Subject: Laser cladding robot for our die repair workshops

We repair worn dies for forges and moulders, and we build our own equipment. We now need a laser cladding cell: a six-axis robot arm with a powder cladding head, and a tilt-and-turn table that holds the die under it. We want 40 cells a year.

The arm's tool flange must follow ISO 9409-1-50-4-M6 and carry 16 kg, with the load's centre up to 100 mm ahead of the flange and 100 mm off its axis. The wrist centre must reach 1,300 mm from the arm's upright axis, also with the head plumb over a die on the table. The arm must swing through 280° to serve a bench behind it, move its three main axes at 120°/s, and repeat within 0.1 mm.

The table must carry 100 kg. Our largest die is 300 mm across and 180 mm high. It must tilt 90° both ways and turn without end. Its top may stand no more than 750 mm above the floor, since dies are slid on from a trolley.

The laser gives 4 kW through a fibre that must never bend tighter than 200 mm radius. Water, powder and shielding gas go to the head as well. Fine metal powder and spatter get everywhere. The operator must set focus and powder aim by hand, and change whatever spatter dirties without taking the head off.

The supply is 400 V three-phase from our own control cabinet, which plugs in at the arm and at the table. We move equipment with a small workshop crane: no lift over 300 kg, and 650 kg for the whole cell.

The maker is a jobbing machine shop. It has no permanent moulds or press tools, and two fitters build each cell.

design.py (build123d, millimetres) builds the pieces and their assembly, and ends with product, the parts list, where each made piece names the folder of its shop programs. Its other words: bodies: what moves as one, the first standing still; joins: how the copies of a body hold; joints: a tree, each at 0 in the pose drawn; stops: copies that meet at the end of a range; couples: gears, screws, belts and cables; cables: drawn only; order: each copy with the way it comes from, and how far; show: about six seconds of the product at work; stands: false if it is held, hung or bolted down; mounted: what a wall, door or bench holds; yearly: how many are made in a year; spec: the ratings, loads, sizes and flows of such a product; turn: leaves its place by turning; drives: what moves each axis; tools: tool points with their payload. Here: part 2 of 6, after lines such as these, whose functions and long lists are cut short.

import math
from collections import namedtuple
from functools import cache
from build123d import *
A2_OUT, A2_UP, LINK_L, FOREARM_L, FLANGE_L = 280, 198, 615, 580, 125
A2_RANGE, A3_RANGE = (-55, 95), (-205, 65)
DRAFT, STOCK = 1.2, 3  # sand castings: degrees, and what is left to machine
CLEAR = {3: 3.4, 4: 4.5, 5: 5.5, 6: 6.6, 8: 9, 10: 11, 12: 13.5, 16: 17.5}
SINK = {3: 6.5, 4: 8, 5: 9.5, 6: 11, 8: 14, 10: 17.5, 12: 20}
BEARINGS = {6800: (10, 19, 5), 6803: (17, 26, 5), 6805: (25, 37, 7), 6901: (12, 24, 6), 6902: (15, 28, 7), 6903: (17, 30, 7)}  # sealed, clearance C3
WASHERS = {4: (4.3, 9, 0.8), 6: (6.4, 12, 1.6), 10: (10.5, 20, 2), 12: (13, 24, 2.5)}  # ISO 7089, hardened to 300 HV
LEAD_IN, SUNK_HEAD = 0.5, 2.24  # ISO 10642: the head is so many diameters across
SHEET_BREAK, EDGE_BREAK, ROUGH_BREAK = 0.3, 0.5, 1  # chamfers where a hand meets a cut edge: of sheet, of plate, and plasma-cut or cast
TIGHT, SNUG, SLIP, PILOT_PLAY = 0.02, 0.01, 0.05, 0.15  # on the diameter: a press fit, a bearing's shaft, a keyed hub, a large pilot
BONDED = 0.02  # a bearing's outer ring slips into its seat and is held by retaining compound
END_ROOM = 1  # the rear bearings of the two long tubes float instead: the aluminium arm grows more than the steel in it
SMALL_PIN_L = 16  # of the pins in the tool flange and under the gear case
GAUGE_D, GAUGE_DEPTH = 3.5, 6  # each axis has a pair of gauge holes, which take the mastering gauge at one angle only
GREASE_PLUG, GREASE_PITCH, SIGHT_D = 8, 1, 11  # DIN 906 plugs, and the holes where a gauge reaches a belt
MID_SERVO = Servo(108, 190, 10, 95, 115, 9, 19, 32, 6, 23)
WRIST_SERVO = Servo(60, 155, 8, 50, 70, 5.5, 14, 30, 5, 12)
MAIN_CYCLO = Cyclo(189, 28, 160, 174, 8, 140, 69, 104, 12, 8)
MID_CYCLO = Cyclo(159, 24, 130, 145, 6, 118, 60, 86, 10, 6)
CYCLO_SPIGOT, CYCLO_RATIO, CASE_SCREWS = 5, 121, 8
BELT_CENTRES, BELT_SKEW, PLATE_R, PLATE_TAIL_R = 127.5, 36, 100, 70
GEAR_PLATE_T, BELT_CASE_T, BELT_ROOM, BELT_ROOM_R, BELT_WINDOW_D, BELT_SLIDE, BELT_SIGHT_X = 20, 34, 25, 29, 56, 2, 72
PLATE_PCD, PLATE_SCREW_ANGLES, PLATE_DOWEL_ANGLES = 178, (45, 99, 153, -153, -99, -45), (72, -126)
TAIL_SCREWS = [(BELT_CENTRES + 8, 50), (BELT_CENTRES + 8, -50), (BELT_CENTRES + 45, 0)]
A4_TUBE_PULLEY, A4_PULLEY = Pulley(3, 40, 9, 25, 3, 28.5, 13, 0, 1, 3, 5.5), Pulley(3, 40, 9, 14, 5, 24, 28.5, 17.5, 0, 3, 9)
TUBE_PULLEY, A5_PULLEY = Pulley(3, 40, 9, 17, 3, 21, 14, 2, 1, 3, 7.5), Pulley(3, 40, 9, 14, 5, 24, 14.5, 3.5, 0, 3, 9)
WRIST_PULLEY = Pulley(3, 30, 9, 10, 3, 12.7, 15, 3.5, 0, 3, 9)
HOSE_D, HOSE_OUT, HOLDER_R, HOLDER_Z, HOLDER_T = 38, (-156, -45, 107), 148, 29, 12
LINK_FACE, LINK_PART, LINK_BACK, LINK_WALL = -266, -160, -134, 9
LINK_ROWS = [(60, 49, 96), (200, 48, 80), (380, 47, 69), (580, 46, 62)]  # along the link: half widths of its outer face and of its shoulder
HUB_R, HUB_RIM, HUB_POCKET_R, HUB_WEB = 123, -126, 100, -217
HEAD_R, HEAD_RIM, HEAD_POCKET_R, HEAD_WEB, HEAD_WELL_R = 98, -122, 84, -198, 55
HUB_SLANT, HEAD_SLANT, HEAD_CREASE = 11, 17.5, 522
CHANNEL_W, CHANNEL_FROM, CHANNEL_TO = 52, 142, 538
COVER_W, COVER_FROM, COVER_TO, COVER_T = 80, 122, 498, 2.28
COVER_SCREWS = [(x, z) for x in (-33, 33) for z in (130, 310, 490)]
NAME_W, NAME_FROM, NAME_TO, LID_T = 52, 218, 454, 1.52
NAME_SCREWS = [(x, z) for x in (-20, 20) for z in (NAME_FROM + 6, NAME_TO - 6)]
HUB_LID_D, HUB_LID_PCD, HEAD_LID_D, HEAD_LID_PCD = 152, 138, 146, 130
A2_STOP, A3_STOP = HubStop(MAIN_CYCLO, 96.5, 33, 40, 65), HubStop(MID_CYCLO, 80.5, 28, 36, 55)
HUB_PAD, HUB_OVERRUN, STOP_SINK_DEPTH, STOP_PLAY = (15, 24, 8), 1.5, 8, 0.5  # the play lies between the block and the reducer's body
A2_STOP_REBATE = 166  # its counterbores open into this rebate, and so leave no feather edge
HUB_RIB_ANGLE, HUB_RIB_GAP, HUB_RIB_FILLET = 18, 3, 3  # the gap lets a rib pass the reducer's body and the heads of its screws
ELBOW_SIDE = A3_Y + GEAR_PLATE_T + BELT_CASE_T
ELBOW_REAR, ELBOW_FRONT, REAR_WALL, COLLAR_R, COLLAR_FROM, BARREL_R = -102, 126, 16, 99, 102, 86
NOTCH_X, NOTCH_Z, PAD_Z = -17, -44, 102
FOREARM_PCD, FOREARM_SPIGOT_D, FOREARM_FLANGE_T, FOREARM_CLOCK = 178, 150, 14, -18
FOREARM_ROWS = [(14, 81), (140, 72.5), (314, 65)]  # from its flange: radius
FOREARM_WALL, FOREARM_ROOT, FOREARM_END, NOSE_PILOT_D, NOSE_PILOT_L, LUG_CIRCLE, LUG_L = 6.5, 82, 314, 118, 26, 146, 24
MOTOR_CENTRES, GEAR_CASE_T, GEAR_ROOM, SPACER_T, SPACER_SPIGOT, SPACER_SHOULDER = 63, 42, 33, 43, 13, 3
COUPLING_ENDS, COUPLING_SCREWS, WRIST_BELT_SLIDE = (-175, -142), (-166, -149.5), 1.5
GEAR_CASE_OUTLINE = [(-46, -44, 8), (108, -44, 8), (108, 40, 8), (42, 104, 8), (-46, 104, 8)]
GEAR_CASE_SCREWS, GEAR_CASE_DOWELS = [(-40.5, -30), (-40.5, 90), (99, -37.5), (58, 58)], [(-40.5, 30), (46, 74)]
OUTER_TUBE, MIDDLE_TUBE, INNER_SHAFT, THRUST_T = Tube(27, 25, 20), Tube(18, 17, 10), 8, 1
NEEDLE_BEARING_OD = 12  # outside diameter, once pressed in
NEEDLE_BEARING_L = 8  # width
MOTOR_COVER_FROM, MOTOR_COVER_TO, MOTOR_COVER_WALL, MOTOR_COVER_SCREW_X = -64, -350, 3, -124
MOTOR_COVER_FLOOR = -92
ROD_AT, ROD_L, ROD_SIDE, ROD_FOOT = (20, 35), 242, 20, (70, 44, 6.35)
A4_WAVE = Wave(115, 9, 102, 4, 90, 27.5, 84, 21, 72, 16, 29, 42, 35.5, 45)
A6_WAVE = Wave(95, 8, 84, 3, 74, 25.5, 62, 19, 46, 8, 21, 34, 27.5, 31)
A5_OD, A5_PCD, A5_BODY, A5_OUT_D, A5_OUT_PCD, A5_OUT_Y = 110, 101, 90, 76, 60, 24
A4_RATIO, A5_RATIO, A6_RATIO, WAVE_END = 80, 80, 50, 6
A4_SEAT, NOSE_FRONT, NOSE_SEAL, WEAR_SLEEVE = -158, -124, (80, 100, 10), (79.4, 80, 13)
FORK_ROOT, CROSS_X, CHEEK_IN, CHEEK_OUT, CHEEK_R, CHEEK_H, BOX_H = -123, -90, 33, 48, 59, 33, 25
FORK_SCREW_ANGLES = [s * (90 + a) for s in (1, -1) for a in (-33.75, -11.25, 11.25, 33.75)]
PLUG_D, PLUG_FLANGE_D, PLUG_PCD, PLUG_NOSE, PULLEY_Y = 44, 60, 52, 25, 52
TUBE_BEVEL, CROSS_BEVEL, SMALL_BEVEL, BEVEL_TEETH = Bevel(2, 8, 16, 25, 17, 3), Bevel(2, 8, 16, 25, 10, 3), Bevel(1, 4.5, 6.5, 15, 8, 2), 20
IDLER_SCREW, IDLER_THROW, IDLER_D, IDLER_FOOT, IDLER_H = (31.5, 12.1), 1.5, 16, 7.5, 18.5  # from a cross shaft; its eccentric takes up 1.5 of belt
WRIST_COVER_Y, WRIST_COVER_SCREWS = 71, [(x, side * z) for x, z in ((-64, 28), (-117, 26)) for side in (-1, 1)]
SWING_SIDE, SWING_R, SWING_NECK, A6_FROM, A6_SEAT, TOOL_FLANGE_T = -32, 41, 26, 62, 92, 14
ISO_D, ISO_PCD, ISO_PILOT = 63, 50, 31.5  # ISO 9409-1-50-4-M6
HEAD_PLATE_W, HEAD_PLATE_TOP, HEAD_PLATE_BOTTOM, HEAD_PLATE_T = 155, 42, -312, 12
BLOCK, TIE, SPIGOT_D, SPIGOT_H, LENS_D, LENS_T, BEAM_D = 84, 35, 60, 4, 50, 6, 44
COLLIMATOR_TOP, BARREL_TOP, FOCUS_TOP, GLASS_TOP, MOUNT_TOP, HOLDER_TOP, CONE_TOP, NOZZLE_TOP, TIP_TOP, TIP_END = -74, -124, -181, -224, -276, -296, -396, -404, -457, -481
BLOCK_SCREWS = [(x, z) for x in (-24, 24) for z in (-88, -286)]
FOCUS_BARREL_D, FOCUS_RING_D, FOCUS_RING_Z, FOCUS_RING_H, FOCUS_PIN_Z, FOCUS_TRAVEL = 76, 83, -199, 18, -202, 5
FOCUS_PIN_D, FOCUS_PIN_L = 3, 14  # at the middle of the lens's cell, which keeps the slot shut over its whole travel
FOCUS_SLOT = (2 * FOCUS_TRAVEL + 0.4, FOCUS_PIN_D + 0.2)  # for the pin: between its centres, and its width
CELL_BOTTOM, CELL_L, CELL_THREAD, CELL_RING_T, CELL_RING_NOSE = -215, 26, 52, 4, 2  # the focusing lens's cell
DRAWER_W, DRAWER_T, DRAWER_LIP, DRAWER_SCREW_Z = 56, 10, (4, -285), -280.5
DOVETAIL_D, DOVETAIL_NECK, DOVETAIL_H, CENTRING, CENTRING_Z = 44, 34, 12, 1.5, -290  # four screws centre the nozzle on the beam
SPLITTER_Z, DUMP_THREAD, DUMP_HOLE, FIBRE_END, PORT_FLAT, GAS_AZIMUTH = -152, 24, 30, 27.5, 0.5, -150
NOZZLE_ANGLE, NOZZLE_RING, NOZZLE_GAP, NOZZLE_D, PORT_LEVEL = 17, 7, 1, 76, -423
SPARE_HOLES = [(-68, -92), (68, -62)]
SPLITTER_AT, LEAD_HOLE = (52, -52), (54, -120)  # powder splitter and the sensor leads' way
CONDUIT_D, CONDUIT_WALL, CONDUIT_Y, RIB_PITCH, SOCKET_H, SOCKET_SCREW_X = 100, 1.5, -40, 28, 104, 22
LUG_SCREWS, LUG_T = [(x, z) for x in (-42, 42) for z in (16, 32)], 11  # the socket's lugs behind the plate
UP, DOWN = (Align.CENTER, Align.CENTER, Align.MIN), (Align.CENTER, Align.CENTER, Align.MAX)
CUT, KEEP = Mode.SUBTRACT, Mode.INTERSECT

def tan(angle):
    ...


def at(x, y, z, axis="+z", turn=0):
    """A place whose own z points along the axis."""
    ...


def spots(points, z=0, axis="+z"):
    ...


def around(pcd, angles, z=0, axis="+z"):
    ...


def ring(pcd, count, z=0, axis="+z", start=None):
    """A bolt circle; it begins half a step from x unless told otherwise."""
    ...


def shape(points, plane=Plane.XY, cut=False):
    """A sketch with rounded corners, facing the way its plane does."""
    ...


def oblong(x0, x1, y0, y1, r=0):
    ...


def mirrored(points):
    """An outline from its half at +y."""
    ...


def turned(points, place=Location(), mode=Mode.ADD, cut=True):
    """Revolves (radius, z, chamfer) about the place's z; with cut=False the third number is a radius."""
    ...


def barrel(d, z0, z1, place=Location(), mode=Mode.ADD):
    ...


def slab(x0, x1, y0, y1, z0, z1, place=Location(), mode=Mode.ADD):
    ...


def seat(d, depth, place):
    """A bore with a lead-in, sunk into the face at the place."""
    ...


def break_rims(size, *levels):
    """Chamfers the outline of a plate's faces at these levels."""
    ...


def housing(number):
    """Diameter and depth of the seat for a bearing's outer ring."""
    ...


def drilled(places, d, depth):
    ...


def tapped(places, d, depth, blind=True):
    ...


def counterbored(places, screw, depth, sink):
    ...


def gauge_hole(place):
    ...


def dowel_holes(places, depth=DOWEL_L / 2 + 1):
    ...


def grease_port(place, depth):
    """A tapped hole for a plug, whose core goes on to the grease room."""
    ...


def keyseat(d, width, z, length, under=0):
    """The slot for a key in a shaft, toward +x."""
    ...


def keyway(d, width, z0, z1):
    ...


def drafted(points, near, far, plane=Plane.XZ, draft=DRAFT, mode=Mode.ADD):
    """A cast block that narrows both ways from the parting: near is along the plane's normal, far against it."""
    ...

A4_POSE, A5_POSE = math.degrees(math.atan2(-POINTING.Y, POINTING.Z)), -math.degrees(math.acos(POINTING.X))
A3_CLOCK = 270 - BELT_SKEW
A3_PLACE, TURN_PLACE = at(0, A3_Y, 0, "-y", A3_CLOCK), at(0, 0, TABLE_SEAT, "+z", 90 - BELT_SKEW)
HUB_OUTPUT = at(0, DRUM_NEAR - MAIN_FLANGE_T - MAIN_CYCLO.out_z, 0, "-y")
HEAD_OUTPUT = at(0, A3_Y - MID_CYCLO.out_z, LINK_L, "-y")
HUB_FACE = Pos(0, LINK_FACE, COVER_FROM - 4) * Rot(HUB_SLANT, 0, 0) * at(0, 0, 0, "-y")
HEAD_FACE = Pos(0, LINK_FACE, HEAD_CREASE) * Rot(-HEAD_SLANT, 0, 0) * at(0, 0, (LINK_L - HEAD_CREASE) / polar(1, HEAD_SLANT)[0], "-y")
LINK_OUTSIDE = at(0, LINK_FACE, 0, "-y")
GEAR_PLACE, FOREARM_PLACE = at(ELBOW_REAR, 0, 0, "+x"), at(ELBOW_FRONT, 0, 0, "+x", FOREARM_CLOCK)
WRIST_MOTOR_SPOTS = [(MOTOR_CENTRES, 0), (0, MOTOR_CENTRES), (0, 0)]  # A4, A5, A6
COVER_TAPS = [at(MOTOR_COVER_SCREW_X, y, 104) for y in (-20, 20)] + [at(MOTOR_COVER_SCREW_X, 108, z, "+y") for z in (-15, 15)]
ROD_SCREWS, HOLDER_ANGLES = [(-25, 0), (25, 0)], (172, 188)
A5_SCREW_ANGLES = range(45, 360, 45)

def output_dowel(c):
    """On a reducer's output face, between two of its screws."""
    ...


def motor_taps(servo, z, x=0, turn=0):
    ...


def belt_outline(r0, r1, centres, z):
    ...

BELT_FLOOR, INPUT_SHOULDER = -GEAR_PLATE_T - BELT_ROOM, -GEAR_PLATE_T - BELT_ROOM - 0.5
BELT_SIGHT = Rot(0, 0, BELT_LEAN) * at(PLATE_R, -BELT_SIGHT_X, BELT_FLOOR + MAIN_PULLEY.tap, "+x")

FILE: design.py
@cache
def make_belt_case():
    """Goes on over the belt, and holds the input shaft's second bearing; the motor then enters the belt with its pulley."""
    top, bottom, (outer, width) = -GEAR_PLATE_T, -GEAR_PLATE_T - BELT_CASE_T, housing(6901)
    with BuildPart() as case:
        extrude(belt_outline(PLATE_R, PLATE_TAIL_R, BELT_CENTRES, bottom), BELT_CASE_T)
        extrude(belt_outline(BELT_ROOM_R, BELT_ROOM_R, BELT_CENTRES, top - BELT_ROOM), BELT_ROOM, mode=CUT)
        seat(outer, BELT_FLOOR - INPUT_SHOULDER + width, at(0, 0, BELT_FLOOR))
        drilled([at(0, 0, top)], outer - 4 - BONDED, BELT_CASE_T)
        drilled([BELT_SIGHT], SIGHT_D, 60)
        seat(MID_SERVO.pilot + BELT_SLIDE, 4, at(BELT_CENTRES, 0, bottom, "-z"))  # the motor slides on its screws to tension the belt
        drilled([at(BELT_CENTRES, 0, top)], BELT_WINDOW_D, BELT_CASE_T)
        tapped(motor_taps(MID_SERVO, bottom, BELT_CENTRES, BELT_SKEW), 6, 15)
        drilled(around(PLATE_PCD, PLATE_SCREW_ANGLES, top), CLEAR[8], BELT_CASE_T)
        drilled(around(PLATE_PCD, PLATE_DOWEL_ANGLES, top), 6, BELT_CASE_T)
        tapped(spots(TAIL_SCREWS, top), 6, 15)
    return case.part


# ================================================================ Link
def link_section(z, face, shoulder, inset=0):
    """A hat section: the narrow outer face, a hollow flank and the wide rounded shoulder."""
    i = inset
    half = [(face - i, LINK_FACE + i, 7 - i / 3), (face + 3 - i, -212 + i / 2, 12), (shoulder - 2 - i, -196 + i / 2, 14 - i / 2), (shoulder - i, LINK_PART), (shoulder - 1.5 - i, LINK_BACK - i, 16 - i)]
    return shape(half + [(-p[0], *p[1:]) for p in reversed(half)], Plane.XY.offset(z))


HUBS = [(0, HUB_R, HUB_RIM, HUB_POCKET_R, MAIN_CYCLO, HUB_OUTPUT), (LINK_L, HEAD_R, HEAD_RIM, HEAD_POCKET_R, MID_CYCLO, HEAD_OUTPUT)]
HUB_STOPS, STOP_SWEEPS = [A2_STOP, A3_STOP], [A2_RANGE, [A3_CLOCK - limit for limit in A3_RANGE]]  # where each block ends its travel, seen from the link


def stop_ribs(k):
    """Angles of the ribs' flanks: a rib at each end of the block's way, or one for both where the ends lie close."""
    reach = HUB_STOPS[k].half + HUB_OVERRUN
    first, last = max(STOP_SWEEPS[k]) + reach, min(STOP_SWEEPS[k]) - reach + 360
    return [(first, last)] if last - first < 2 * HUB_RIB_ANGLE else [(first, first + HUB_RIB_ANGLE), (last - HUB_RIB_ANGLE, last)]


@cache
def hub_pocket(k):
    """The room for a reducer, with the stop's ribs, run out into its core's print."""
    z, r, rim, pocket, cyclo, output = HUBS[k]
    floor = -output.position.Y - 4
    heads = -output.position.Y - cyclo.out_z + cyclo.flange + cyclo.screw
    rib_r, rib_h = cyclo.body / 2 + HUB_RIB_GAP, floor - heads - HUB_RIB_GAP
    with BuildPart() as room:
        turned([(0, 85), (pocket + 1, 85), (pocket + 2.5, -rim - STOCK), (pocket, floor, 5), (0, floor)], at(0, 0, z, "-y"), cut=False)
        for first, last in stop_ribs(k):
            spread = tan((last - first) / 2)
            drafted(mirrored([(rib_r, rib_r * spread, 2), (r, r * spread)]), rib_h, 0, at(0, -floor, z, "+y", -(first + last) / 2), mode=CUT)
            fillet(room.edges(Select.NEW), HUB_RIB_FILLET)
    return room.part


@cache
def link_skin():
    with BuildPart() as link:
        loft([link_section(*row) for row in LINK_ROWS])
        for z, r, rim, *_ in HUBS:  # widest at the parting
            turned([(0, -rim - STOCK), (r - 0.8, -rim - STOCK), (r, -LINK_PART), (r - 2.3, -LINK_FACE), (0, -LINK_FACE)], at(0, 0, z, "-y"))
        slab(-200, 200, -400, 60, 0, 100, HUB_FACE, CUT)
        slab(-200, 200, -200, 200, 0, 100, HEAD_FACE, CUT)
    return link.part


@cache
def link_room():
    """The cable channel with its window, the bowl of the lower hub and the well of the upper one."""
    with BuildPart() as room:
        loft([link_section(*row, LINK_WALL) for row in LINK_ROWS])
        barrel(2 * (HUB_POCKET_R + 14), 100, -HUB_WEB, at(0, 0, 0, "-y"), CUT)
        barrel(2 * (HEAD_POCKET_R + 12), 100, -HEAD_WEB + 6, at(0, 0, LINK_L, "-y"), CUT)
        slab(-100, 100, -300, -100, CHANNEL_TO, 700, mode=CUT)
        slab(-100, 100, -300, -246, HEAD_CREASE - 6, 700, mode=CUT)
        extrude(shape(oblong(-CHANNEL_W / 2, CHANNEL_W / 2, CHANNEL_FROM, CHANNEL_TO - 1, 20), LINK_OUTSIDE * Pos(0, 0, -30)), 60)
        turned([(0, -HUB_WEB + 2), (HUB_R - 15, -HUB_WEB + 2, 8), (HUB_R - 9, 296), (0, 296)], at(0, 0, 0, "-y"), cut=False)
        turned([(0, -HEAD_WEB + 2), (HEAD_WELL_R + 2, -HEAD_WEB + 2, 3), (HEAD_WELL_R + 3, 285), (0, 285)], at(0, 0, LINK_L, "-y"), cut=False)
    return room.part


def hub_bolts(z):
    return [at(0, z, 0, "-y") * p for p in ring(MAIN_CYCLO.out_pcd, MAIN_CYCLO.out_n)]


def head_bolts(z):
    return [at(0, z, LINK_L, "-y") * p for p in ring(MID_CYCLO.out_pcd, MID_CYCLO.out_n)]


HUB_LID_PLACE = at(0, HUB_WEB, 0, "-y")
HUB_SINK, HUB_SINK_DEPTH, HEAD_SINK = WASHERS[12][1] + 1, 12 + WASHERS[12][2], WASHERS[10][1] + 1  # room for the washers under the reducers' screws
LINK_DOWELS = [output * output_dowel(cyclo) * Rot(180, 0, 0) for *_, cyclo, output in HUBS]


@cache
def make_link():
    with BuildPart() as link:
        add(link_skin())
        add([link_room(), hub_pocket(0), hub_pocket(1)], mode=CUT)
        for z, r, rim, _, cyclo, output in HUBS:
            barrel(2 * r + 4, rim, rim + 10, at(0, 0, z, "+y"), CUT)
            barrel(cyclo.out_d, output.position.Y, output.position.Y + 6, at(0, 0, z, "+y"), CUT)
        barrel(HUB_LID_D + 4, 0, 3, HUB_LID_PLACE, CUT)
        slab(-30, 30, LINK_PART - 17, HUB_RIM, -HUB_R - 1, -HUB_R + 1.5, mode=CUT)  # where the gate is milled off
        drilled(hub_bolts(HUB_WEB), HUB_SINK, HUB_SINK_DEPTH)
        drilled(hub_bolts(HUB_WEB), CLEAR[12], 30)
        tapped([HUB_LID_PLACE * p for p in ring(HUB_LID_PCD, 4)], 4, 9)
        drilled(head_bolts(HEAD_WEB - 3), HEAD_SINK, 3)
        drilled(head_bolts(HEAD_WEB), CLEAR[10], 25)
        tapped([HEAD_FACE * p for p in ring(HEAD_LID_PCD, 3, start=90)], 4, 9)
        tapped([LINK_OUTSIDE * p for p in spots(COVER_SCREWS)], 4, LINK_WALL + 2, blind=False)
        dowel_holes(LINK_DOWELS)
        gauge_hole(at(HUB_R - 0.5, HUB_RIM - 8, 0, "+x"))  # A2
        gauge_hole(at(0, HEAD_RIM - 8, LINK_L + HEAD_R - 0.5))  # A3
    return link.part


def stop_screws(stop, z):
    """The two of a reducer's case screws that lie beside its x."""
    return around(stop.cyclo.pcd, (-180 / CASE_SCREWS, 180 / CASE_SCREWS), z)


def stop_pads(stop):
    w, h, t = HUB_PAD
    return [Rot(0, 0, side * stop.half) * at(stop.r - w / 2, -side * t, stop.height - h / 2, axis) for side, axis in ((1, "+y"), (-1, "-y"))]


def stop_block(stop):
    """It stands on the rim of a reducer's case, under two of its screws."""
    with BuildPart(mode=Mode.PRIVATE) as block:
        with BuildSketch():
            Circle(stop.r)
            Circle(stop.cyclo.body / 2 + STOP_PLAY, mode=CUT)
        extrude(amount=stop.height)
        for pad in stop_pads(stop):
            split(bisect_by=Plane(pad), keep=Keep.BOTTOM)
        counterbored(stop_screws(stop, stop.height), stop.cyclo.screw, stop.height, STOP_SINK_DEPTH)
    return block.part


@cache
def make_a2_stop_block():
    with BuildPart() as block:
        add(stop_block(A2_STOP))
        barrel(A2_STOP_REBATE, A2_STOP.height - STOP_SINK_DEPTH, A2_STOP.height, mode=CUT)
    return block.part


@cache
def make_a3_stop_block():
    return stop_block(A3_STOP)


@cache
def make_link_cover():
    with BuildPart() as cover:
        extrude(shape(oblong(-COVER_W / 2, COVER_W / 2, COVER_FROM, COVER_TO, 4)), COVER_T)
        extrude(shape(oblong(-CHANNEL_W / 2 + 3, CHANNEL_W / 2 - 3, COVER_TO - 26, COVER_TO + 40, 22)), COVER_T, mode=CUT)  # the hose comes out here
        break_rims(SHEET_BREAK, COVER_T)
        drilled(spots(COVER_SCREWS, COVER_T), CLEAR[4], COVER_T)
        drilled(spots(NAME_SCREWS, COVER_T), 2.3, COVER_T)
    return cover.part


@cache
def make_nameplate():
    with BuildPart() as plate:
        extrude(shape(oblong(-NAME_W / 2, NAME_W / 2, NAME_FROM, NAME_TO, 2)), LID_T)
        break_rims(SHEET_BREAK, LID_T)
        drilled(spots(NAME_SCREWS, LID_T), CLEAR[3], LID_T)
    return plate.part


def round_lid(d, holes):
    with BuildPart() as lid:
        with BuildSketch():
            Circle(d / 2)
        extrude(amount=LID_T)
        drilled(holes, CLEAR[4], LID_T)
    return lid.part


@cache
def make_hub_lid():
    return round_lid(HUB_LID_D, ring(HUB_LID_PCD, 4, LID_T))


@cache
def make_elbow_lid():
    return round_lid(HEAD_LID_D, ring(HEAD_LID_PCD, 3, LID_T, start=90))


# ================================================================ Elbow and forearm
ALONG_ARM = at(0, 0, 0, "+x")


@cache
def elbow_skin():
    side, rear = -ELBOW_SIDE + STOCK, ELBOW_REAR - STOCK - 2
    with BuildPart() as elbow:
        turned([(0, -side), (PLATE_R - 1.4, -side), (PLATE_R, 0), (PLATE_R - 1.4, 66, 14), (0, 66)], at(0, 0, 0, "+y"), cut=False)
        drafted(oblong(rear, -50, NOTCH_Z - 10, PAD_Z - 1, 4), side, 62)
        drafted(oblong(-63, -48, 60, 122, 4), 62, 62)  # the rim that the motor cover butts against
        drafted(oblong(-55, 60, 60, PAD_Z + STOCK, 5), 20, 62)  # pad for the support rod
        drafted(oblong(rear, ELBOW_REAR + REAR_WALL + 2, NOTCH_Z - 10, PAD_Z - 1, 4), 0, 106)  # closes the gear case on the far side
        extrude(shape([(110, 36), (110, 130), (16, 130)], Plane.YZ.offset(-120)), 120 + MOTOR_COVER_FROM + 0.5, mode=CUT)
        with BuildPart(mode=Mode.PRIVATE) as neck:
            turned([(0, 0), (BARREL_R - 6, 0, 20), (BARREL_R + 2, COLLAR_FROM - 4, 6), (COLLAR_R, COLLAR_FROM + 0.5), (COLLAR_R, ELBOW_FRONT + 2), (70, ELBOW_FRONT + 5.5), (0, ELBOW_FRONT + 5.5)], ALONG_ARM, cut=False)
            turned([(0, side), (PLATE_R + 2, side), (PLATE_R + 3.5, 120), (0, 120)], at(0, 0, 0, "-y"), CUT)
            slab(-10, 80, -120, -side, -120, 120, mode=CUT)
        add(neck.part)
        drafted(oblong(-160, NOTCH_X - 1, -160, NOTCH_Z - 2, 8), 120, 120, draft=-1, mode=CUT)  # room for the A3 motor
    return elbow.part


@cache
def elbow_room():
    with BuildPart() as room:
        extrude(shape([(ELBOW_REAR + REAR_WALL + 12, -32, 8), (-4, -32, 10), (-4, -72, 8), (45, -66, 20), (76, -20, 20), (76, 20, 20), (45, 74, 20), (ELBOW_REAR + REAR_WALL + 12, 74, 12)], Plane.XZ), 52, both=True)
        turned([(0, 40), (52, 40), (52, COLLAR_FROM + 2, 6), (FOREARM_SPIGOT_D / 2 - STOCK, COLLAR_FROM + 12, 4), (FOREARM_SPIGOT_D / 2 - STOCK, 170), (0, 170)], ALONG_ARM, cut=False)
        barrel(30, ELBOW_REAR - 40, -60, ALONG_ARM)
    return room.part


@cache
def make_elbow_housing():
    outer, width = housing(6805)
    with BuildPart() as elbow:
        add(elbow_skin())
        add(elbow_room(), mode=CUT)
        slab(ELBOW_REAR, ELBOW_FRONT, -150, 150, -150, 150, mode=KEEP)
        slab(-120, 76, ELBOW_SIDE - 3.5, ELBOW_SIDE, -130, 130, mode=CUT)
        extrude(shape([(-1, -1), (EDGE_BREAK + 1, -1), (-1, EDGE_BREAK + 1)], at(ELBOW_REAR, ELBOW_SIDE, 0)), 130, both=True, mode=CUT)
        barrel(2 * PLATE_R + 4, -ELBOW_SIDE, 120, at(0, 0, 0, "-y"), CUT)
        plates = A3_PLACE * Pos(0, 0, -GEAR_PLATE_T - BELT_CASE_T)
        tapped([plates * p for p in around(PLATE_PCD, PLATE_SCREW_ANGLES)], 8, 18)
        drilled([plates * p for p in around(PLATE_PCD, PLATE_DOWEL_ANGLES)], 6, 13)
        seat(FOREARM_SPIGOT_D, 7, FOREARM_PLACE)
        tapped([FOREARM_PLACE * p for p in ring(FOREARM_PCD, 8)], 8, 18)
        seat(outer, width + END_ROOM, at(ELBOW_REAR, 0, 0, "-x"))
        tapped([GEAR_PLACE * p for p in spots(GEAR_CASE_SCREWS, 0, "-z")], 5, 10)
        drilled([GEAR_PLACE * p for p in spots(GEAR_CASE_DOWELS, 0, "-z")], 5, SMALL_PIN_L / 2)
        slab(-42, 66, -30, 70, PAD_Z, PAD_Z + 6, mode=CUT)
        tapped([Pos(*ROD_AT) * p for p in spots(ROD_SCREWS, PAD_Z)], 6, 12)
    return elbow.part


@cache
def forearm_skin():
    t = FOREARM_FLANGE_T
    with BuildPart() as arm:
        turned([(0, -10), (62, -10), (FOREARM_SPIGOT_D / 2 + 2.5, -8), (FOREARM_SPIGOT_D / 2 + 2.5, -5), (COLLAR_R + 2.5, -2), (COLLAR_R + 2.5, t + 1.5), (FOREARM_ROWS[0][1] - 0.2, t + 4, 3),
                *[(r, z) for z, r in FOREARM_ROWS[1:]], (FOREARM_ROWS[-1][1], FOREARM_END + STOCK), (0, FOREARM_END + STOCK + 2)], cut=False)
        with BuildPart(mode=Mode.PRIVATE) as lugs:
            for angle in (0, 90, 180, 270):
                extrude(shape(mirrored([(58, 10), (LUG_CIRCLE / 2 + 8, 8.5, 8)]), Rot(0, 0, angle) * Pos(0, 0, FOREARM_END - 40)), 50)
            turned([(50, FOREARM_END - LUG_L - 2), (90, FOREARM_END - LUG_L + 2), (90, FOREARM_END + 1), (50, FOREARM_END + STOCK + 0.5)], mode=KEEP)
        add(lugs.part)
    return arm.part


@cache
def forearm_room():
    mouth = FOREARM_ROWS[-1][1] - 10
    with BuildPart() as room:
        turned([(0, -50), (66, -50), (66, 12, 6), (FOREARM_ROWS[0][1] - FOREARM_WALL - 2, 34, 20), (FOREARM_ROWS[1][1] - FOREARM_WALL, FOREARM_ROWS[1][0]), (mouth + 4.5, FOREARM_END - 40, 20),
                (mouth, FOREARM_END - 26, 20), (mouth, FOREARM_END + 45), (0, FOREARM_END + 45)], cut=False)
    return room.part


@cache
def make_forearm():
    t, spigot = FOREARM_FLANGE_T, (FOREARM_SPIGOT_D - PILOT_PLAY) / 2
    with BuildPart() as arm:
        add(forearm_skin())
        add(forearm_room(), mode=CUT)
        turned([(0, -5), (spigot, -5, LEAD_IN), (spigot, 0), (COLLAR_R, 0), (COLLAR_R, t, EDGE_BREAK), (FOREARM_ROOT, t), (FOREARM_ROOT, FOREARM_END), (0, FOREARM_END)], mode=KEEP)
        seat(NOSE_PILOT_D, NOSE_PILOT_L, at(0, 0, FOREARM_END))
        drilled(ring(FOREARM_PCD, 8, t), CLEAR[8], t)
        tapped(around(FOREARM_PCD, HOLDER_ANGLES, t), 5, t, blind=False)
        tapped(ring(LUG_CIRCLE, 4, FOREARM_END, start=0), 6, LUG_L + 1, blind=False)
    return arm.part


@cache
def make_hose_holder():
    """On the forearm's flange; it grips the end of the hose."""
    with BuildPart() as holder:
        extrude(shape(oblong(-HOLDER_R, -76, -22, 22, 2)), HOLDER_T)
        barrel(2 * FOREARM_ROOT + 0.6, 0, HOLDER_T, mode=CUT)
        extrude(shape([(-27, 0), (27, 0), (27, 56, 26), (-27, 56, 26)], Plane.YZ.offset(-HOLDER_R - 8)), 16)
        barrel(HOSE_D - 0.6, -HOLDER_R - 9, -HOLDER_R + 9, at(0, 0, HOLDER_Z, "+x"), CUT)
        drilled(around(FOREARM_PCD, HOLDER_ANGLES, HOLDER_T), CLEAR[5], HOLDER_T)
    return holder.part


A4_PULLEY_X, A5_PULLEY_X = ELBOW_REAR - A4_TUBE_PULLEY.length, ELBOW_REAR - GEAR_CASE_T + SPACER_SPIGOT  # the tubes' pulleys begin here
GEAR_SIGHTS = [at(MOTOR_CENTRES / 2, GEAR_CASE_OUTLINE[0][1], A4_PULLEY_X + A4_TUBE_PULLEY.tap - ELBOW_REAR, "-y"),
               at(GEAR_CASE_OUTLINE[0][0], MOTOR_CENTRES / 2, A5_PULLEY_X + TUBE_PULLEY.tap - ELBOW_REAR, "-x")]


@cache
def make_gear_case():
    """A dry room for the belts of A4 and A5, whose motors slide on their screws to tension them."""
    far, half = MOTOR_CENTRES + 35, 35
    with BuildPart() as case:
        extrude(shape(GEAR_CASE_OUTLINE), -GEAR_CASE_T)
        extrude(shape([(-half, -half, 8), (far, -half, 8), (far, half, 8), (half, half, 8), (half, far, 8), (-half, far, 8)]), -GEAR_ROOM, mode=CUT)
        for (x, y), slide in zip(WRIST_MOTOR_SPOTS, (WRIST_BELT_SLIDE, WRIST_BELT_SLIDE, 0)):
            seat(WRIST_SERVO.pilot + slide, GEAR_CASE_T - GEAR_ROOM, at(x, y, -GEAR_CASE_T, "-z"))
            tapped([Pos(x, y) * p for p in motor_taps(WRIST_SERVO, -GEAR_CASE_T)], 4, GEAR_CASE_T - GEAR_ROOM, blind=False)
        drilled(spots(GEAR_CASE_SCREWS), CLEAR[5], GEAR_CASE_T)
        drilled(spots(GEAR_CASE_DOWELS), 5, SMALL_PIN_L / 2 + 1)
        drilled(GEAR_SIGHTS, SIGHT_D, 12)
        tapped([GEAR_PLACE.inverse() * p for p in COVER_TAPS[:2]], 4, 6, blind=False)
        tapped([GEAR_PLACE.inverse() * p for p in COVER_TAPS[2:]], 4, 10, blind=False)
    return case.part


@cache
def make_motor_spacer():
    """Carries the A6 motor, and in its spigot the middle tube's rear bearing."""
    half, (outer, width) = WRIST_SERVO.square / 2, housing(6903)
    with BuildPart() as spacer:
        extrude(shape(oblong(-half, half, -half, half, 4)), -SPACER_T)
        turned([(0, 0), (WRIST_SERVO.pilot / 2 - 0.02, 0), (WRIST_SERVO.pilot / 2 - 0.02, SPACER_SPIGOT, LEAD_IN), (0, SPACER_SPIGOT)])
        seat(WRIST_SERVO.pilot, 4, at(0, 0, -SPACER_T, "-z"))
        seat(outer, width + END_ROOM, at(0, 0, SPACER_SPIGOT))
        drilled([at(0, 0, SPACER_SPIGOT)], 25, SPACER_SPIGOT)
        drilled([at(0, 0, -SPACER_T, "-z")], 34, SPACER_T + SPACER_SPIGOT - width - SPACER_SHOULDER)
        drilled(ring(WRIST_SERVO.pcd, 4), CLEAR[4], SPACER_T)
        drilled([at(-half, 0, COUPLING_SCREWS[1] - ELBOW_REAR + GEAR_CASE_T, "-x")], 5.5, 14)  # the key tightens the coupling here
    return spacer.part


@cache
def make_motor_cover():
    def section(inset, x):
        i, w = inset, MOTOR_COVER_WALL
        return shape([(-82 + i, MOTOR_COVER_FLOOR + i, 22 - i), (108 + w - i, MOTOR_COVER_FLOOR + i, 22 - i), (108 + w - i, 43 - i / 2, 9 - i), (45 - i / 2, 104 + w - i, 9 - i), (-82 + i, 104 + w - i, 22 - i)], Plane.YZ.offset(x))

    length = MOTOR_COVER_FROM - MOTOR_COVER_TO
    with BuildPart() as cover:
        extrude(section(0, MOTOR_COVER_TO), length)
        fillet(cover.faces().sort_by(Axis.X)[0].edges(), 6)
        extrude(section(MOTOR_COVER_WALL, MOTOR_COVER_TO + MOTOR_COVER_WALL), length, mode=CUT)
        with Locations(*[(-225, -82, z) for z in range(-24, 80, 10)]):  # cooling ribs
            Box(210, 5, 4)
        slab(-162, 0, -90, 120, -110, -40, mode=CUT)
        slab(-190, 0, -40, 30, -110, -40, mode=CUT)  # the A3 leads go out here
        slab(-128, 0, -90, -50, -50, 120, mode=CUT)
        slab(-156, 0, -90, -50, 30, 120, mode=CUT)  # the harness goes in here
        drilled([p * Pos(0, 0, MOTOR_COVER_WALL) for p in COVER_TAPS], CLEAR[4], MOTOR_COVER_WALL)
        with Locations(*[(x, 15, MOTOR_COVER_FLOOR) for x in range(-320, -200, 16)]):  # vents
            Box(6, 110, 10, mode=CUT)
    return cover.part


# ================================================================ Wrist drive train
INPUT_HUB_T = 12
A4_INPUT_X = FOREARM_L + A4_SEAT - A4_WAVE.depth - WAVE_END
OUTER_ENDS, INNER_ENDS = (A4_PULLEY_X, A4_INPUT_X - 0.5), (-155, FOREARM_L + CROSS_X - SMALL_BEVEL.front)
MIDDLE_ENDS = (A5_PULLEY_X - BEARINGS[6903][2], FOREARM_L + CROSS_X - SMALL_BEVEL.back - THRUST_T - 0.1)
OUTER_SHOULDERS = (ELBOW_REAR + BEARINGS[6805][2], A4_INPUT_X - INPUT_HUB_T)
MIDDLE_SHOULDERS = (A5_PULLEY_X + TUBE_PULLEY.length, FOREARM_L + CROSS_X - TUBE_BEVEL.back - BEARINGS[6803][2])
OUTER_KEYS, MIDDLE_KEYS, INNER_KEYS = (OUTER_ENDS[0] + 6, OUTER_ENDS[1] - 6), (A5_PULLEY_X + 7, MIDDLE_ENDS[1] - 4.6), (INNER_ENDS[0] + 7, INNER_ENDS[1] - 4.4)
KEY_L, NEEDLE_DEPTH = {2: 6, 3: 8, 5: 16}, NEEDLE_BEARING_L + 0.2


def drive_tube(tube, ends, shoulders, keys):
    """Drawn tube with a short ground seat, a shoulder and a lead-in at each end."""
    seat_r, r = (tube.seat + SNUG) / 2, tube.d / 2
    with BuildPart(mode=Mode.PRIVATE) as shaft:
        turned([(tube.bore / 2, ends[0]), (seat_r, ends[0], 0.3), (seat_r, shoulders[0]), (r, shoulders[0]), (r, shoulders[1]), (seat_r, shoulders[1]), (seat_r, ends[1], 0.3), (tube.bore / 2, ends[1])])
        for z in keys:
            keyseat(tube.seat, 3, z, KEY_L[3])
    return shaft.part


@cache
def make_outer_tube():
    return drive_tube(OUTER_TUBE, OUTER_ENDS, OUTER_SHOULDERS, OUTER_KEYS)


@cache
def make_middle_tube():
    with BuildPart() as tube:
        add(drive_tube(MIDDLE_TUBE, MIDDLE_ENDS, MIDDLE_SHOULDERS, MIDDLE_KEYS))
        for end in (at(0, 0, MIDDLE_ENDS[0], "-z"), at(0, 0, MIDDLE_ENDS[1])):
            seat(NEEDLE_BEARING_OD - SNUG, NEEDLE_DEPTH, end)
    return tube.part


@cache
def make_inner_shaft():
    """Hardened and ground to h6: the needles run on it."""
    with BuildPart() as shaft:
        turned([(0, INNER_ENDS[0]), (INNER_SHAFT / 2, INNER_ENDS[0], 0.3), (INNER_SHAFT / 2, INNER_ENDS[1], 0.3), (0, INNER_ENDS[1])])
        for z in INNER_KEYS:
            keyseat(INNER_SHAFT, 2, z, KEY_L[2])
    return shaft.part


@cache
def make_input_hub():
    r = (OUTER_TUBE.seat - SNUG) / 2
    with BuildPart() as hub:
        turned([(r, -INPUT_HUB_T, LEAD_IN), (24, -INPUT_HUB_T, LEAD_IN), (24, 3, LEAD_IN), (A4_WAVE.end_d / 2, 3, LEAD_IN), (A4_WAVE.end_d / 2, 0), (r, 0)])
        drilled(ring(A4_WAVE.end_pcd, 6), CLEAR[3], INPUT_HUB_T)
        keyway(OUTER_TUBE.seat, 3, -INPUT_HUB_T, 0)
    return hub.part


@cache
def make_nose():
    """Carries the A4 reducer and its seal, and bolts to the forearm's four lugs."""
    seam, rear, r = ELBOW_FRONT + FOREARM_END - FOREARM_L, A4_SEAT + A4_WAVE.flange, FOREARM_ROWS[-1][1]
    with BuildPart() as nose:
        with BuildSketch(Plane.XY.offset(seam)) as plan:
            Circle(r)
            with PolarLocations(0, 2, angular_range=180):
                SlotOverall(LUG_CIRCLE + 16, 16)
            fillet([v for v in plan.vertices() if abs(math.hypot(v.X, v.Y) - r) < 0.01], 7)
        extrude(amount=NOSE_FRONT - seam)
        turned([(0, seam), ((NOSE_PILOT_D - PILOT_PLAY) / 2, seam), ((NOSE_PILOT_D - PILOT_PLAY) / 2, rear, LEAD_IN), (0, rear)])
        seat(A4_WAVE.body, NOSE_FRONT - rear, at(0, 0, rear, "-z"))
        seat(*NOSE_SEAL[1:], at(0, 0, NOSE_FRONT))
        tapped(ring(A4_WAVE.pcd, 12, rear, "-z"), 4, 9)
        counterbored(ring(LUG_CIRCLE, 4, NOSE_FRONT, start=0), 6, NOSE_FRONT - seam, 6)
        gauge_hole(Rot(0, 0, 90 - FOREARM_CLOCK) * at(r, 0, (seam + NOSE_FRONT) / 2, "+x"))  # A4
    return nose.part


A4_FACE, DISC_FRONT = A4_SEAT + A4_WAVE.out_z, CROSS_X - TUBE_BEVEL.back
SIDES = [at(0, 0, 0, "+y"), at(0, 0, 0, "-y")]  # the A5 side and the A6 side of the fork
PLUG_PLACES = [Pos(CROSS_X, 0, 0) * SIDES[0], Pos(CROSS_X, 0, 0) * SIDES[1], SIDES[1] * Rot(0, 0, -A5_POSE + 22.5)]
FORK_THROAT, A5_GAUGE_X = CROSS_X + 27, CHEEK_R - 7
FORK_GREASE, SWING_GREASE = at(FORK_THROAT, 0, 0, "+x"), SIDES[1] * Rot(0, 0, 112.5) * at(SWING_R, 0, 0, "+x")  # for the mitre gears


@cache
def make_bearing_disc():
    """Centres the fork on the A4 reducer and carries the middle tube."""
    outer, width = housing(6803)
    with BuildPart() as disc:
        r = (A4_WAVE.pilot - SLIP) / 2
        turned([(11.5, A4_FACE - 3), (r, A4_FACE - 3, LEAD_IN), (r, DISC_FRONT - 0.3, LEAD_IN), (outer / 2, DISC_FRONT - 0.3, LEAD_IN), (outer / 2, DISC_FRONT - width), (11.5, DISC_FRONT - width)])
    return disc.part


def cheek_outline(plane, inset=0):
    """A disc about A5 on a straight arm."""
    r, h = CHEEK_R - inset, CHEEK_H - inset
    with BuildSketch(plane, mode=Mode.PRIVATE) as cheek:
        Circle(r)
        with Locations((FORK_ROOT + inset, 0)):
            Rectangle(-FORK_ROOT - inset, 2 * h, align=(Align.MIN, Align.CENTER))
        fillet([v for v in cheek.vertices() if abs(math.hypot(v.X, v.Y) - r) < 0.01 and v.X < 0], 10 + inset)
    return cheek.sketch

@cache
def make_fork():
    with BuildPart() as fork:
        extrude(cheek_outline(Plane.XZ), CHEEK_OUT, both=True)
        extrude(shape(oblong(FORK_THROAT, 100, -CHEEK_IN, CHEEK_IN, 7.5)), 70, both=True, mode=CUT)
        for side in (1, -1):
            extrude(shape(oblong(FORK_ROOT, 100, -CHEEK_IN, CHEEK_IN, 10), Plane.XY.offset(side * BOX_H)), side * 45, mode=CUT)
        turned([(0, A4_FACE), (WEAR_SLEEVE[0] / 2, A4_FACE, 1), (WEAR_SLEEVE[0] / 2, FORK_ROOT), (0, FORK_ROOT)], ALONG_ARM)
        seat(A4_WAVE.pilot, CROSS_X - A4_FACE, at(A4_FACE, 0, 0, "-x"))
        drilled([ALONG_ARM * p for p in around(A4_WAVE.out_pcd, FORK_SCREW_ANGLES, FORK_ROOT)], CLEAR[4], FORK_ROOT - A4_FACE)
        for place in PLUG_PLACES:
            seat(PLUG_D, CHEEK_OUT, place * Pos(0, 0, CHEEK_OUT))
            tapped([place * p for p in ring(PLUG_PCD, 4, CHEEK_OUT)], 3, 7)
        seat(A5_BODY, 20, SIDES[0] * Pos(0, 0, CHEEK_OUT))
        tapped([SIDES[0] * p for p in ring(A5_PCD, 8, CHEEK_OUT, start=0)], 4, 9)
        drilled([Rot(0, A5_POSE, 0) * SIDES[1] * p for p in around(A5_OUT_PCD, A5_SCREW_ANGLES, CHEEK_OUT)], SINK[4], 20)  # for the screws of the swing body
        for side in SIDES:
            tapped([side * p for p in spots(WRIST_COVER_SCREWS, CHEEK_OUT)], 3, 7)
        tapped([place * Pos(*IDLER_SCREW, CHEEK_OUT) for place in PLUG_PLACES[:2]], 3, 8)
        grease_port(FORK_GREASE, 6)
        gauge_hole(at(CROSS_X + 5, (CHEEK_IN + CHEEK_OUT) / 2, CHEEK_H))  # A4
        drilled([SIDES[1] * Pos(A5_GAUGE_X, 0, CHEEK_OUT)], GAUGE_D, CHEEK_OUT - CHEEK_IN)  # A5
    return fork.part


@cache
def make_wrist_cover():
    """Closes one belt, and wraps half of the fork's root."""
    root, wall = FOREARM_ROWS[-1][1], 2.5
    with BuildPart() as cover:
        extrude(cheek_outline(Plane.XY.offset(CHEEK_OUT)), WRIST_COVER_Y - CHEEK_OUT)
        fillet([e for e in cover.faces().sort_by(Axis.Z)[-1].edges() if e.center().X > FORK_ROOT + 1], 9)
        with BuildPart(mode=Mode.PRIVATE) as collar:
            turned([(root - 3, FORK_ROOT), (root, FORK_ROOT), (root + 4, FORK_ROOT + 14, 20), (root + 4, FORK_ROOT + 28, 1.5), (root + 1, FORK_ROOT + 28), (root + 1, FORK_ROOT + 14, 17)], ALONG_ARM, cut=False)
            slab(-200, 0, -100, 100, 0.3, 100, mode=KEEP)
        add(collar.part)
        with BuildPart(mode=Mode.PRIVATE) as room:
            extrude(cheek_outline(Plane.XY.offset(CHEEK_OUT - 1), wall), WRIST_COVER_Y - CHEEK_OUT - wall + 1)
            fillet([e for e in room.faces().sort_by(Axis.Z)[-1].edges() if e.center().X > FORK_ROOT + wall + 1], 9 - wall)
        add(room.part, mode=CUT)
        with Locations(*spots(WRIST_COVER_SCREWS, CHEEK_OUT)):
            Cylinder(4.5, 19, align=UP)
        with Locations(*spots(WRIST_COVER_SCREWS, CHEEK_OUT + 14)):
            Cylinder(SINK[3] / 2, 20, align=UP, mode=CUT)
        drilled(spots(WRIST_COVER_SCREWS, CHEEK_OUT + 14), CLEAR[3], 14)
    return cover.part


@cache
def make_bearing_plug():
    """Holds a cross shaft in two bearings; on A5 its nose also carries the swing body."""
    (nose, _, nose_l), (outer, width) = BEARINGS[6805], housing(6800)
    with BuildPart() as plug:
        turned([(outer / 2, PLUG_NOSE, 0.3), (nose / 2, PLUG_NOSE, LEAD_IN), (nose / 2, PLUG_NOSE + nose_l), (14, PLUG_NOSE + nose_l), (14, CHEEK_IN), (PLUG_D / 2 - 0.01, CHEEK_IN, LEAD_IN),
                (PLUG_D / 2 - 0.01, CHEEK_OUT), (PLUG_FLANGE_D / 2, CHEEK_OUT), (PLUG_FLANGE_D / 2, PULLEY_Y, LEAD_IN), (outer / 2, PULLEY_Y, 0.3), (outer / 2, PULLEY_Y - width), (8.25, PULLEY_Y - width),
                (8.25, PLUG_NOSE + width), (outer / 2, PLUG_NOSE + width)])
        drilled(ring(PLUG_PCD, 4, PULLEY_Y), CLEAR[3], PULLEY_Y - CHEEK_OUT)
    return plug.part


PULLEY_KEY, PULLEY_END = PULLEY_Y + WRIST_PULLEY.length / 2, PULLEY_Y + WRIST_PULLEY.length
CROSS_KEY, SMALL_KEY = CROSS_BEVEL.front + 4.7, SMALL_BEVEL.front + 4.4
CROSS_R, STUB_R = (CROSS_BEVEL.bore + SNUG) / 2, SMALL_BEVEL.bore / 2


@cache
def make_a5_cross_shaft():
    with BuildPart() as shaft:
        turned([(0, CROSS_BEVEL.front), (CROSS_R, CROSS_BEVEL.front, 0.3), (CROSS_R, PULLEY_END, LEAD_IN), (0, PULLEY_END)])
        for z in (CROSS_KEY, PULLEY_KEY):
            keyseat(10, 3, z, KEY_L[3])
    return shaft.part


@cache
def make_a6_cross_shaft():
    with BuildPart() as shaft:
        turned([(0, SMALL_BEVEL.front), (STUB_R, SMALL_BEVEL.front, 0.3), (STUB_R, SMALL_BEVEL.back), (6.4, SMALL_BEVEL.back), (6.4, PLUG_NOSE), (CROSS_R, PLUG_NOSE), (CROSS_R, PULLEY_END, LEAD_IN), (0, PULLEY_END)])
        keyseat(8, 2, SMALL_KEY, KEY_L[2])
        keyseat(10, 3, PULLEY_KEY, KEY_L[3])
    return shaft.part


A6_INPUT = A6_SEAT - A6_WAVE.depth - WAVE_END


@cache
def make_a6_input_shaft():
    with BuildPart() as shaft:
        turned([(0, SMALL_BEVEL.front), (STUB_R, SMALL_BEVEL.front, 0.3), (STUB_R, SMALL_BEVEL.back), (7, SMALL_BEVEL.back), (7, A6_INPUT - 4), (A6_WAVE.end_d / 2, A6_INPUT - 4), (A6_WAVE.end_d / 2, A6_INPUT),
                (A6_WAVE.bore / 2 - 0.01, A6_INPUT), (A6_WAVE.bore / 2 - 0.01, A6_INPUT + 4, LEAD_IN), (0, A6_INPUT + 4)])
        keyseat(8, 2, SMALL_KEY, KEY_L[2])
        drilled(ring(A6_WAVE.end_pcd, 6, A6_INPUT), CLEAR[3], 4)
    return shaft.part


@cache
def make_swing_body():
    outer, width = housing(6805)
    side = A5_OUT_Y + 2
    with BuildPart() as swing:
        with BuildSketch(Plane.XZ.offset(-side)) as plan:
            Circle(SWING_R)
            Rectangle(A6_FROM + 1, 2 * SWING_NECK, align=(Align.MIN, Align.CENTER))
            with Locations((A6_FROM, 0)):
                Rectangle(10, 2 * SWING_NECK + 17, align=(Align.MIN, Align.CENTER))
            fillet([v for v in plan.vertices() if abs(abs(v.Y) - SWING_NECK) < 0.01], 7.5)
        extrude(amount=side - SWING_SIDE)
        barrel(A6_WAVE.od, A6_FROM, A6_SEAT, ALONG_ARM)
        seat(A6_WAVE.body, A6_WAVE.depth + 1, at(A6_SEAT, 0, 0, "+x"))
        drilled([at(A6_SEAT, 0, 0, "+x")], 38, 41)
        drilled([at(A6_SEAT, 0, 0, "+x")], 24, A6_SEAT)
        tapped([ALONG_ARM * p for p in ring(A6_WAVE.pcd, 8, A6_SEAT)], 3, 9)
        seat(A5_OUT_D, 2, at(0, side, 0, "+y"))
        seat(outer, width, at(0, SWING_SIDE, 0, "-y"))
        drilled([at(0, SWING_SIDE, 0, "-y")], 33, 46)
        counterbored([SIDES[1] * p for p in around(A5_OUT_PCD, A5_SCREW_ANGLES, -SWING_SIDE)], 4, 60, 12)
        grease_port(SWING_GREASE, 26)
        gauge_hole(SIDES[1] * Pos(A5_GAUGE_X, 0, -SWING_SIDE))  # A5
        gauge_hole(at(A6_FROM + 12, 0, A6_WAVE.od / 2))  # A6
    return swing.part


ISO_SCREWS, ISO_DOWEL = (45, 135, 225, 315), (90,)


@cache
def make_tool_flange():  # ISO 9409-1-50-4-M6
    t = TOOL_FLANGE_T
    with BuildPart() as flange:
        turned([(0, -t - 2.5), (A6_WAVE.pilot / 2 - 0.01, -t - 2.5, LEAD_IN), (A6_WAVE.pilot / 2 - 0.01, -t), (ISO_D / 2, -t, LEAD_IN), (ISO_D / 2, 0, LEAD_IN), (ISO_PILOT / 2, 0, LEAD_IN), (ISO_PILOT / 2, -6), (0, -6)])
        counterbored(ring(A6_WAVE.out_pcd, 8), 4, t, 5)
        tapped(around(ISO_PCD, ISO_SCREWS), 6, t, blind=False)
        drilled(around(ISO_PCD, ISO_DOWEL), 6, SMALL_PIN_L / 2)
        gauge_hole(at(0, -ISO_D / 2, -t / 2, "-y"))  # A6
    return flange.part


# ================================================================ Laser head
BLOCK_TAPS = [at(x, BLOCK / 2, z, "+y") for x, z in BLOCK_SCREWS]
TIES = [(x, y) for x in (-TIE, TIE) for y in (-TIE, TIE)]
LENS_ROOM = LENS_T + 1.6  # a lens and its squeezed O-ring
SENSOR_PLACES, DUMP_PLACE = [at(0, -38, SPLITTER_Z, "-y"), at(0, -36, -238, "-y")], at(0, 38, SPLITTER_Z, "+y")
GAS_PLACE = at(31 - PORT_FLAT, 0, -345, "+x", 90)
FOCUS_PIN, FOCUS_LOCK = at(0, FOCUS_RING_D / 2, FOCUS_PIN_Z, "+y"), at(FOCUS_RING_D / 2, 0, FOCUS_RING_Z, "+x")
CELL_TOP, FOCUS_LENS_Z = CELL_BOTTOM + CELL_L, CELL_BOTTOM + CELL_RING_T + CELL_RING_NOSE + LENS_ROOM - LENS_T
DRAWER_FLOOR = MOUNT_TOP + SPIGOT_H
DRAWER_TOP, DRAWER_SCREW = DRAWER_FLOOR + DRAWER_T, at(0, -BLOCK / 2, DRAWER_SCREW_Z, "-y")
CENTRING_PLACES = [Rot(0, 0, a) * at(BLOCK / 2, 0, CENTRING_Z, "+x") for a in (0, 90, 180, 270)]
FLARE_Z = CENTRING_Z - 1  # where the dovetail leaves its neck


def nozzle_r(z):
    """Radius of the middle of the powder gap."""
    return NOZZLE_RING / 2 + (z - TIP_END) * tan(NOZZLE_ANGLE)


@cache
def make_head_plate():
    t = HEAD_PLATE_T
    with BuildPart() as plate:
        extrude(shape(oblong(-HEAD_PLATE_W / 2, HEAD_PLATE_W / 2, HEAD_PLATE_BOTTOM, HEAD_PLATE_TOP, 2 * EDGE_BREAK)), t)
        break_rims(EDGE_BREAK, 0, t)
        barrel(ISO_PILOT - 0.03, -3, 0)
        counterbored(around(ISO_PCD, ISO_SCREWS, t), 6, t, 6)
        chamfer([mouth.edge() for mouth in faces().sort_by(Axis.Z)[-1].inner_wires()], EDGE_BREAK)
        drilled(around(ISO_PCD, ISO_DOWEL, 0, "-z"), 6, SMALL_PIN_L / 2 + 1)  # blind, so that it shuts the pin in
        drilled(spots(BLOCK_SCREWS, t), CLEAR[5], t)
        tapped(spots([SPLITTER_AT, *LUG_SCREWS], t), 5, t, blind=False)
        drilled(spots([LEAD_HOLE], t), 10, t)
        drilled(spots(SPARE_HOLES, t), CLEAR[5], t)
        drilled([at(0, SPLITTER_Z, t)], DUMP_HOLE, t)
        drilled([at(0, CENTRING_Z, t)], CLEAR[6], t)  # the key reaches the rear centring screw here
        tapped([at(x, HEAD_PLATE_TOP, t / 2, "+y") for x in (-SOCKET_SCREW_X, SOCKET_SCREW_X)], 5, 13)
    return plate.part


def lens_cell(bottom):
    """The recess for the next piece's spigot and the pocket of a lens, from the beam's bore outward."""
    floor = bottom + SPIGOT_H + LENS_ROOM
    return [(BEAM_D / 2, floor), ((LENS_D + SLIP) / 2, floor), ((LENS_D + SLIP) / 2, bottom + SPIGOT_H + 0.2), (SPIGOT_D / 2, bottom + SPIGOT_H + 0.2), (SPIGOT_D / 2, bottom, LEAD_IN)]


def spigot(top, play=0.04):
    r = (SPIGOT_D - play) / 2
    return [(r, top), (r, top + SPIGOT_H, LEAD_IN), (BEAM_D / 2, top + SPIGOT_H)]


@cache
def make_collimator_block():
    with BuildPart() as block:
        extrude(shape(oblong(-BLOCK / 2, BLOCK / 2, -BLOCK / 2, BLOCK / 2, 4), Plane.XY.offset(BARREL_TOP)), COLLIMATOR_TOP - BARREL_TOP)
        turned([(0, BARREL_TOP + 30), (BEAM_D / 2, BARREL_TOP + 30), *[p[:2] for p in lens_cell(BARREL_TOP)], (0, BARREL_TOP)], mode=CUT)
        seat(SPIGOT_D, SPIGOT_H, at(0, 0, BARREL_TOP, "-z"))
        drilled([at(0, 0, COLLIMATOR_TOP)], 20, 20)  # M20 x 1.5
        drilled(spots(TIES, COLLIMATOR_TOP), CLEAR[5], COLLIMATOR_TOP - BARREL_TOP)
        tapped([p for p in BLOCK_TAPS if p.position.Z > BARREL_TOP], 5, 10)
    return block.part


@cache
def make_splitter_barrel():
    with BuildPart() as tube:
        turned([(BEAM_D / 2, BARREL_TOP - 3), (26, BARREL_TOP - 3), (26, FOCUS_TOP + SPIGOT_H + 0.2), *lens_cell(FOCUS_TOP)[3:], (38, FOCUS_TOP, 1), (38, BARREL_TOP, 1), *spigot(BARREL_TOP)])
        drilled(SENSOR_PLACES[:1], 8, 14)  # M8
        drilled([DUMP_PLACE], DUMP_THREAD, 16)  # M24 x 1.5
    return tube.part


@cache
def make_focus_barrel():
    """The lens's cell slides in it, and the ring on it."""
    r, roof = (FOCUS_BARREL_D - SLIP) / 2, CELL_TOP + FOCUS_TRAVEL
    with BuildPart() as tube:
        turned([(BEAM_D / 2, roof), (SPIGOT_D / 2, roof), (SPIGOT_D / 2, GLASS_TOP, LEAD_IN), (r, GLASS_TOP, LEAD_IN), (r, FOCUS_TOP, LEAD_IN), *spigot(FOCUS_TOP)])
        with BuildSketch(FOCUS_PIN):
            SlotCenterToCenter(*FOCUS_SLOT, rotation=90)
        extrude(amount=-13, mode=CUT)
    return tube.part


@cache
def make_focus_ring():
    """Slid by hand and locked by its screw; a pin takes the lens's cell along."""
    low, high, inner, outer = FOCUS_RING_Z - FOCUS_RING_H / 2, FOCUS_RING_Z + FOCUS_RING_H / 2, FOCUS_BARREL_D / 2, FOCUS_RING_D / 2
    with BuildPart() as band:
        turned([(inner, low, 0.3), (outer, low, 1.5), (outer, high, 1.5), (inner, high, 0.3)])
        drilled([FOCUS_PIN], FOCUS_PIN_D, 5)
        tapped([FOCUS_LOCK], 4, 5, blind=False)
    return band.part


@cache
def make_lens_cell():
    r, pocket, core, shoulder = (SPIGOT_D - SLIP) / 2, (LENS_D + SLIP) / 2, CELL_THREAD / 2 - 0.5, FOCUS_LENS_Z + LENS_T
    thread = CELL_BOTTOM + CELL_RING_T + 1
    with BuildPart() as cell:
        turned([(BEAM_D / 2, shoulder), (pocket, shoulder), (pocket, thread + 2), (core, thread + 2), (core, thread), (CELL_THREAD / 2, thread), (CELL_THREAD / 2, CELL_BOTTOM),  # M52 x 1
                (r, CELL_BOTTOM, LEAD_IN), (r, CELL_TOP, LEAD_IN), (BEAM_D / 2, CELL_TOP)])
        drilled([FOCUS_PIN], FOCUS_PIN_D, FOCUS_PIN_L + 0.5)
    return cell.part


def drawer_outline(play, z):
    r = DRAWER_W / 2 - play
    with BuildSketch(Plane.XY.offset(z), mode=Mode.PRIVATE) as outline:
        Circle(r)
        Rectangle(2 * r, BLOCK / 2 + DRAWER_LIP[0], align=(Align.CENTER, Align.MAX))
    return outline.sketch
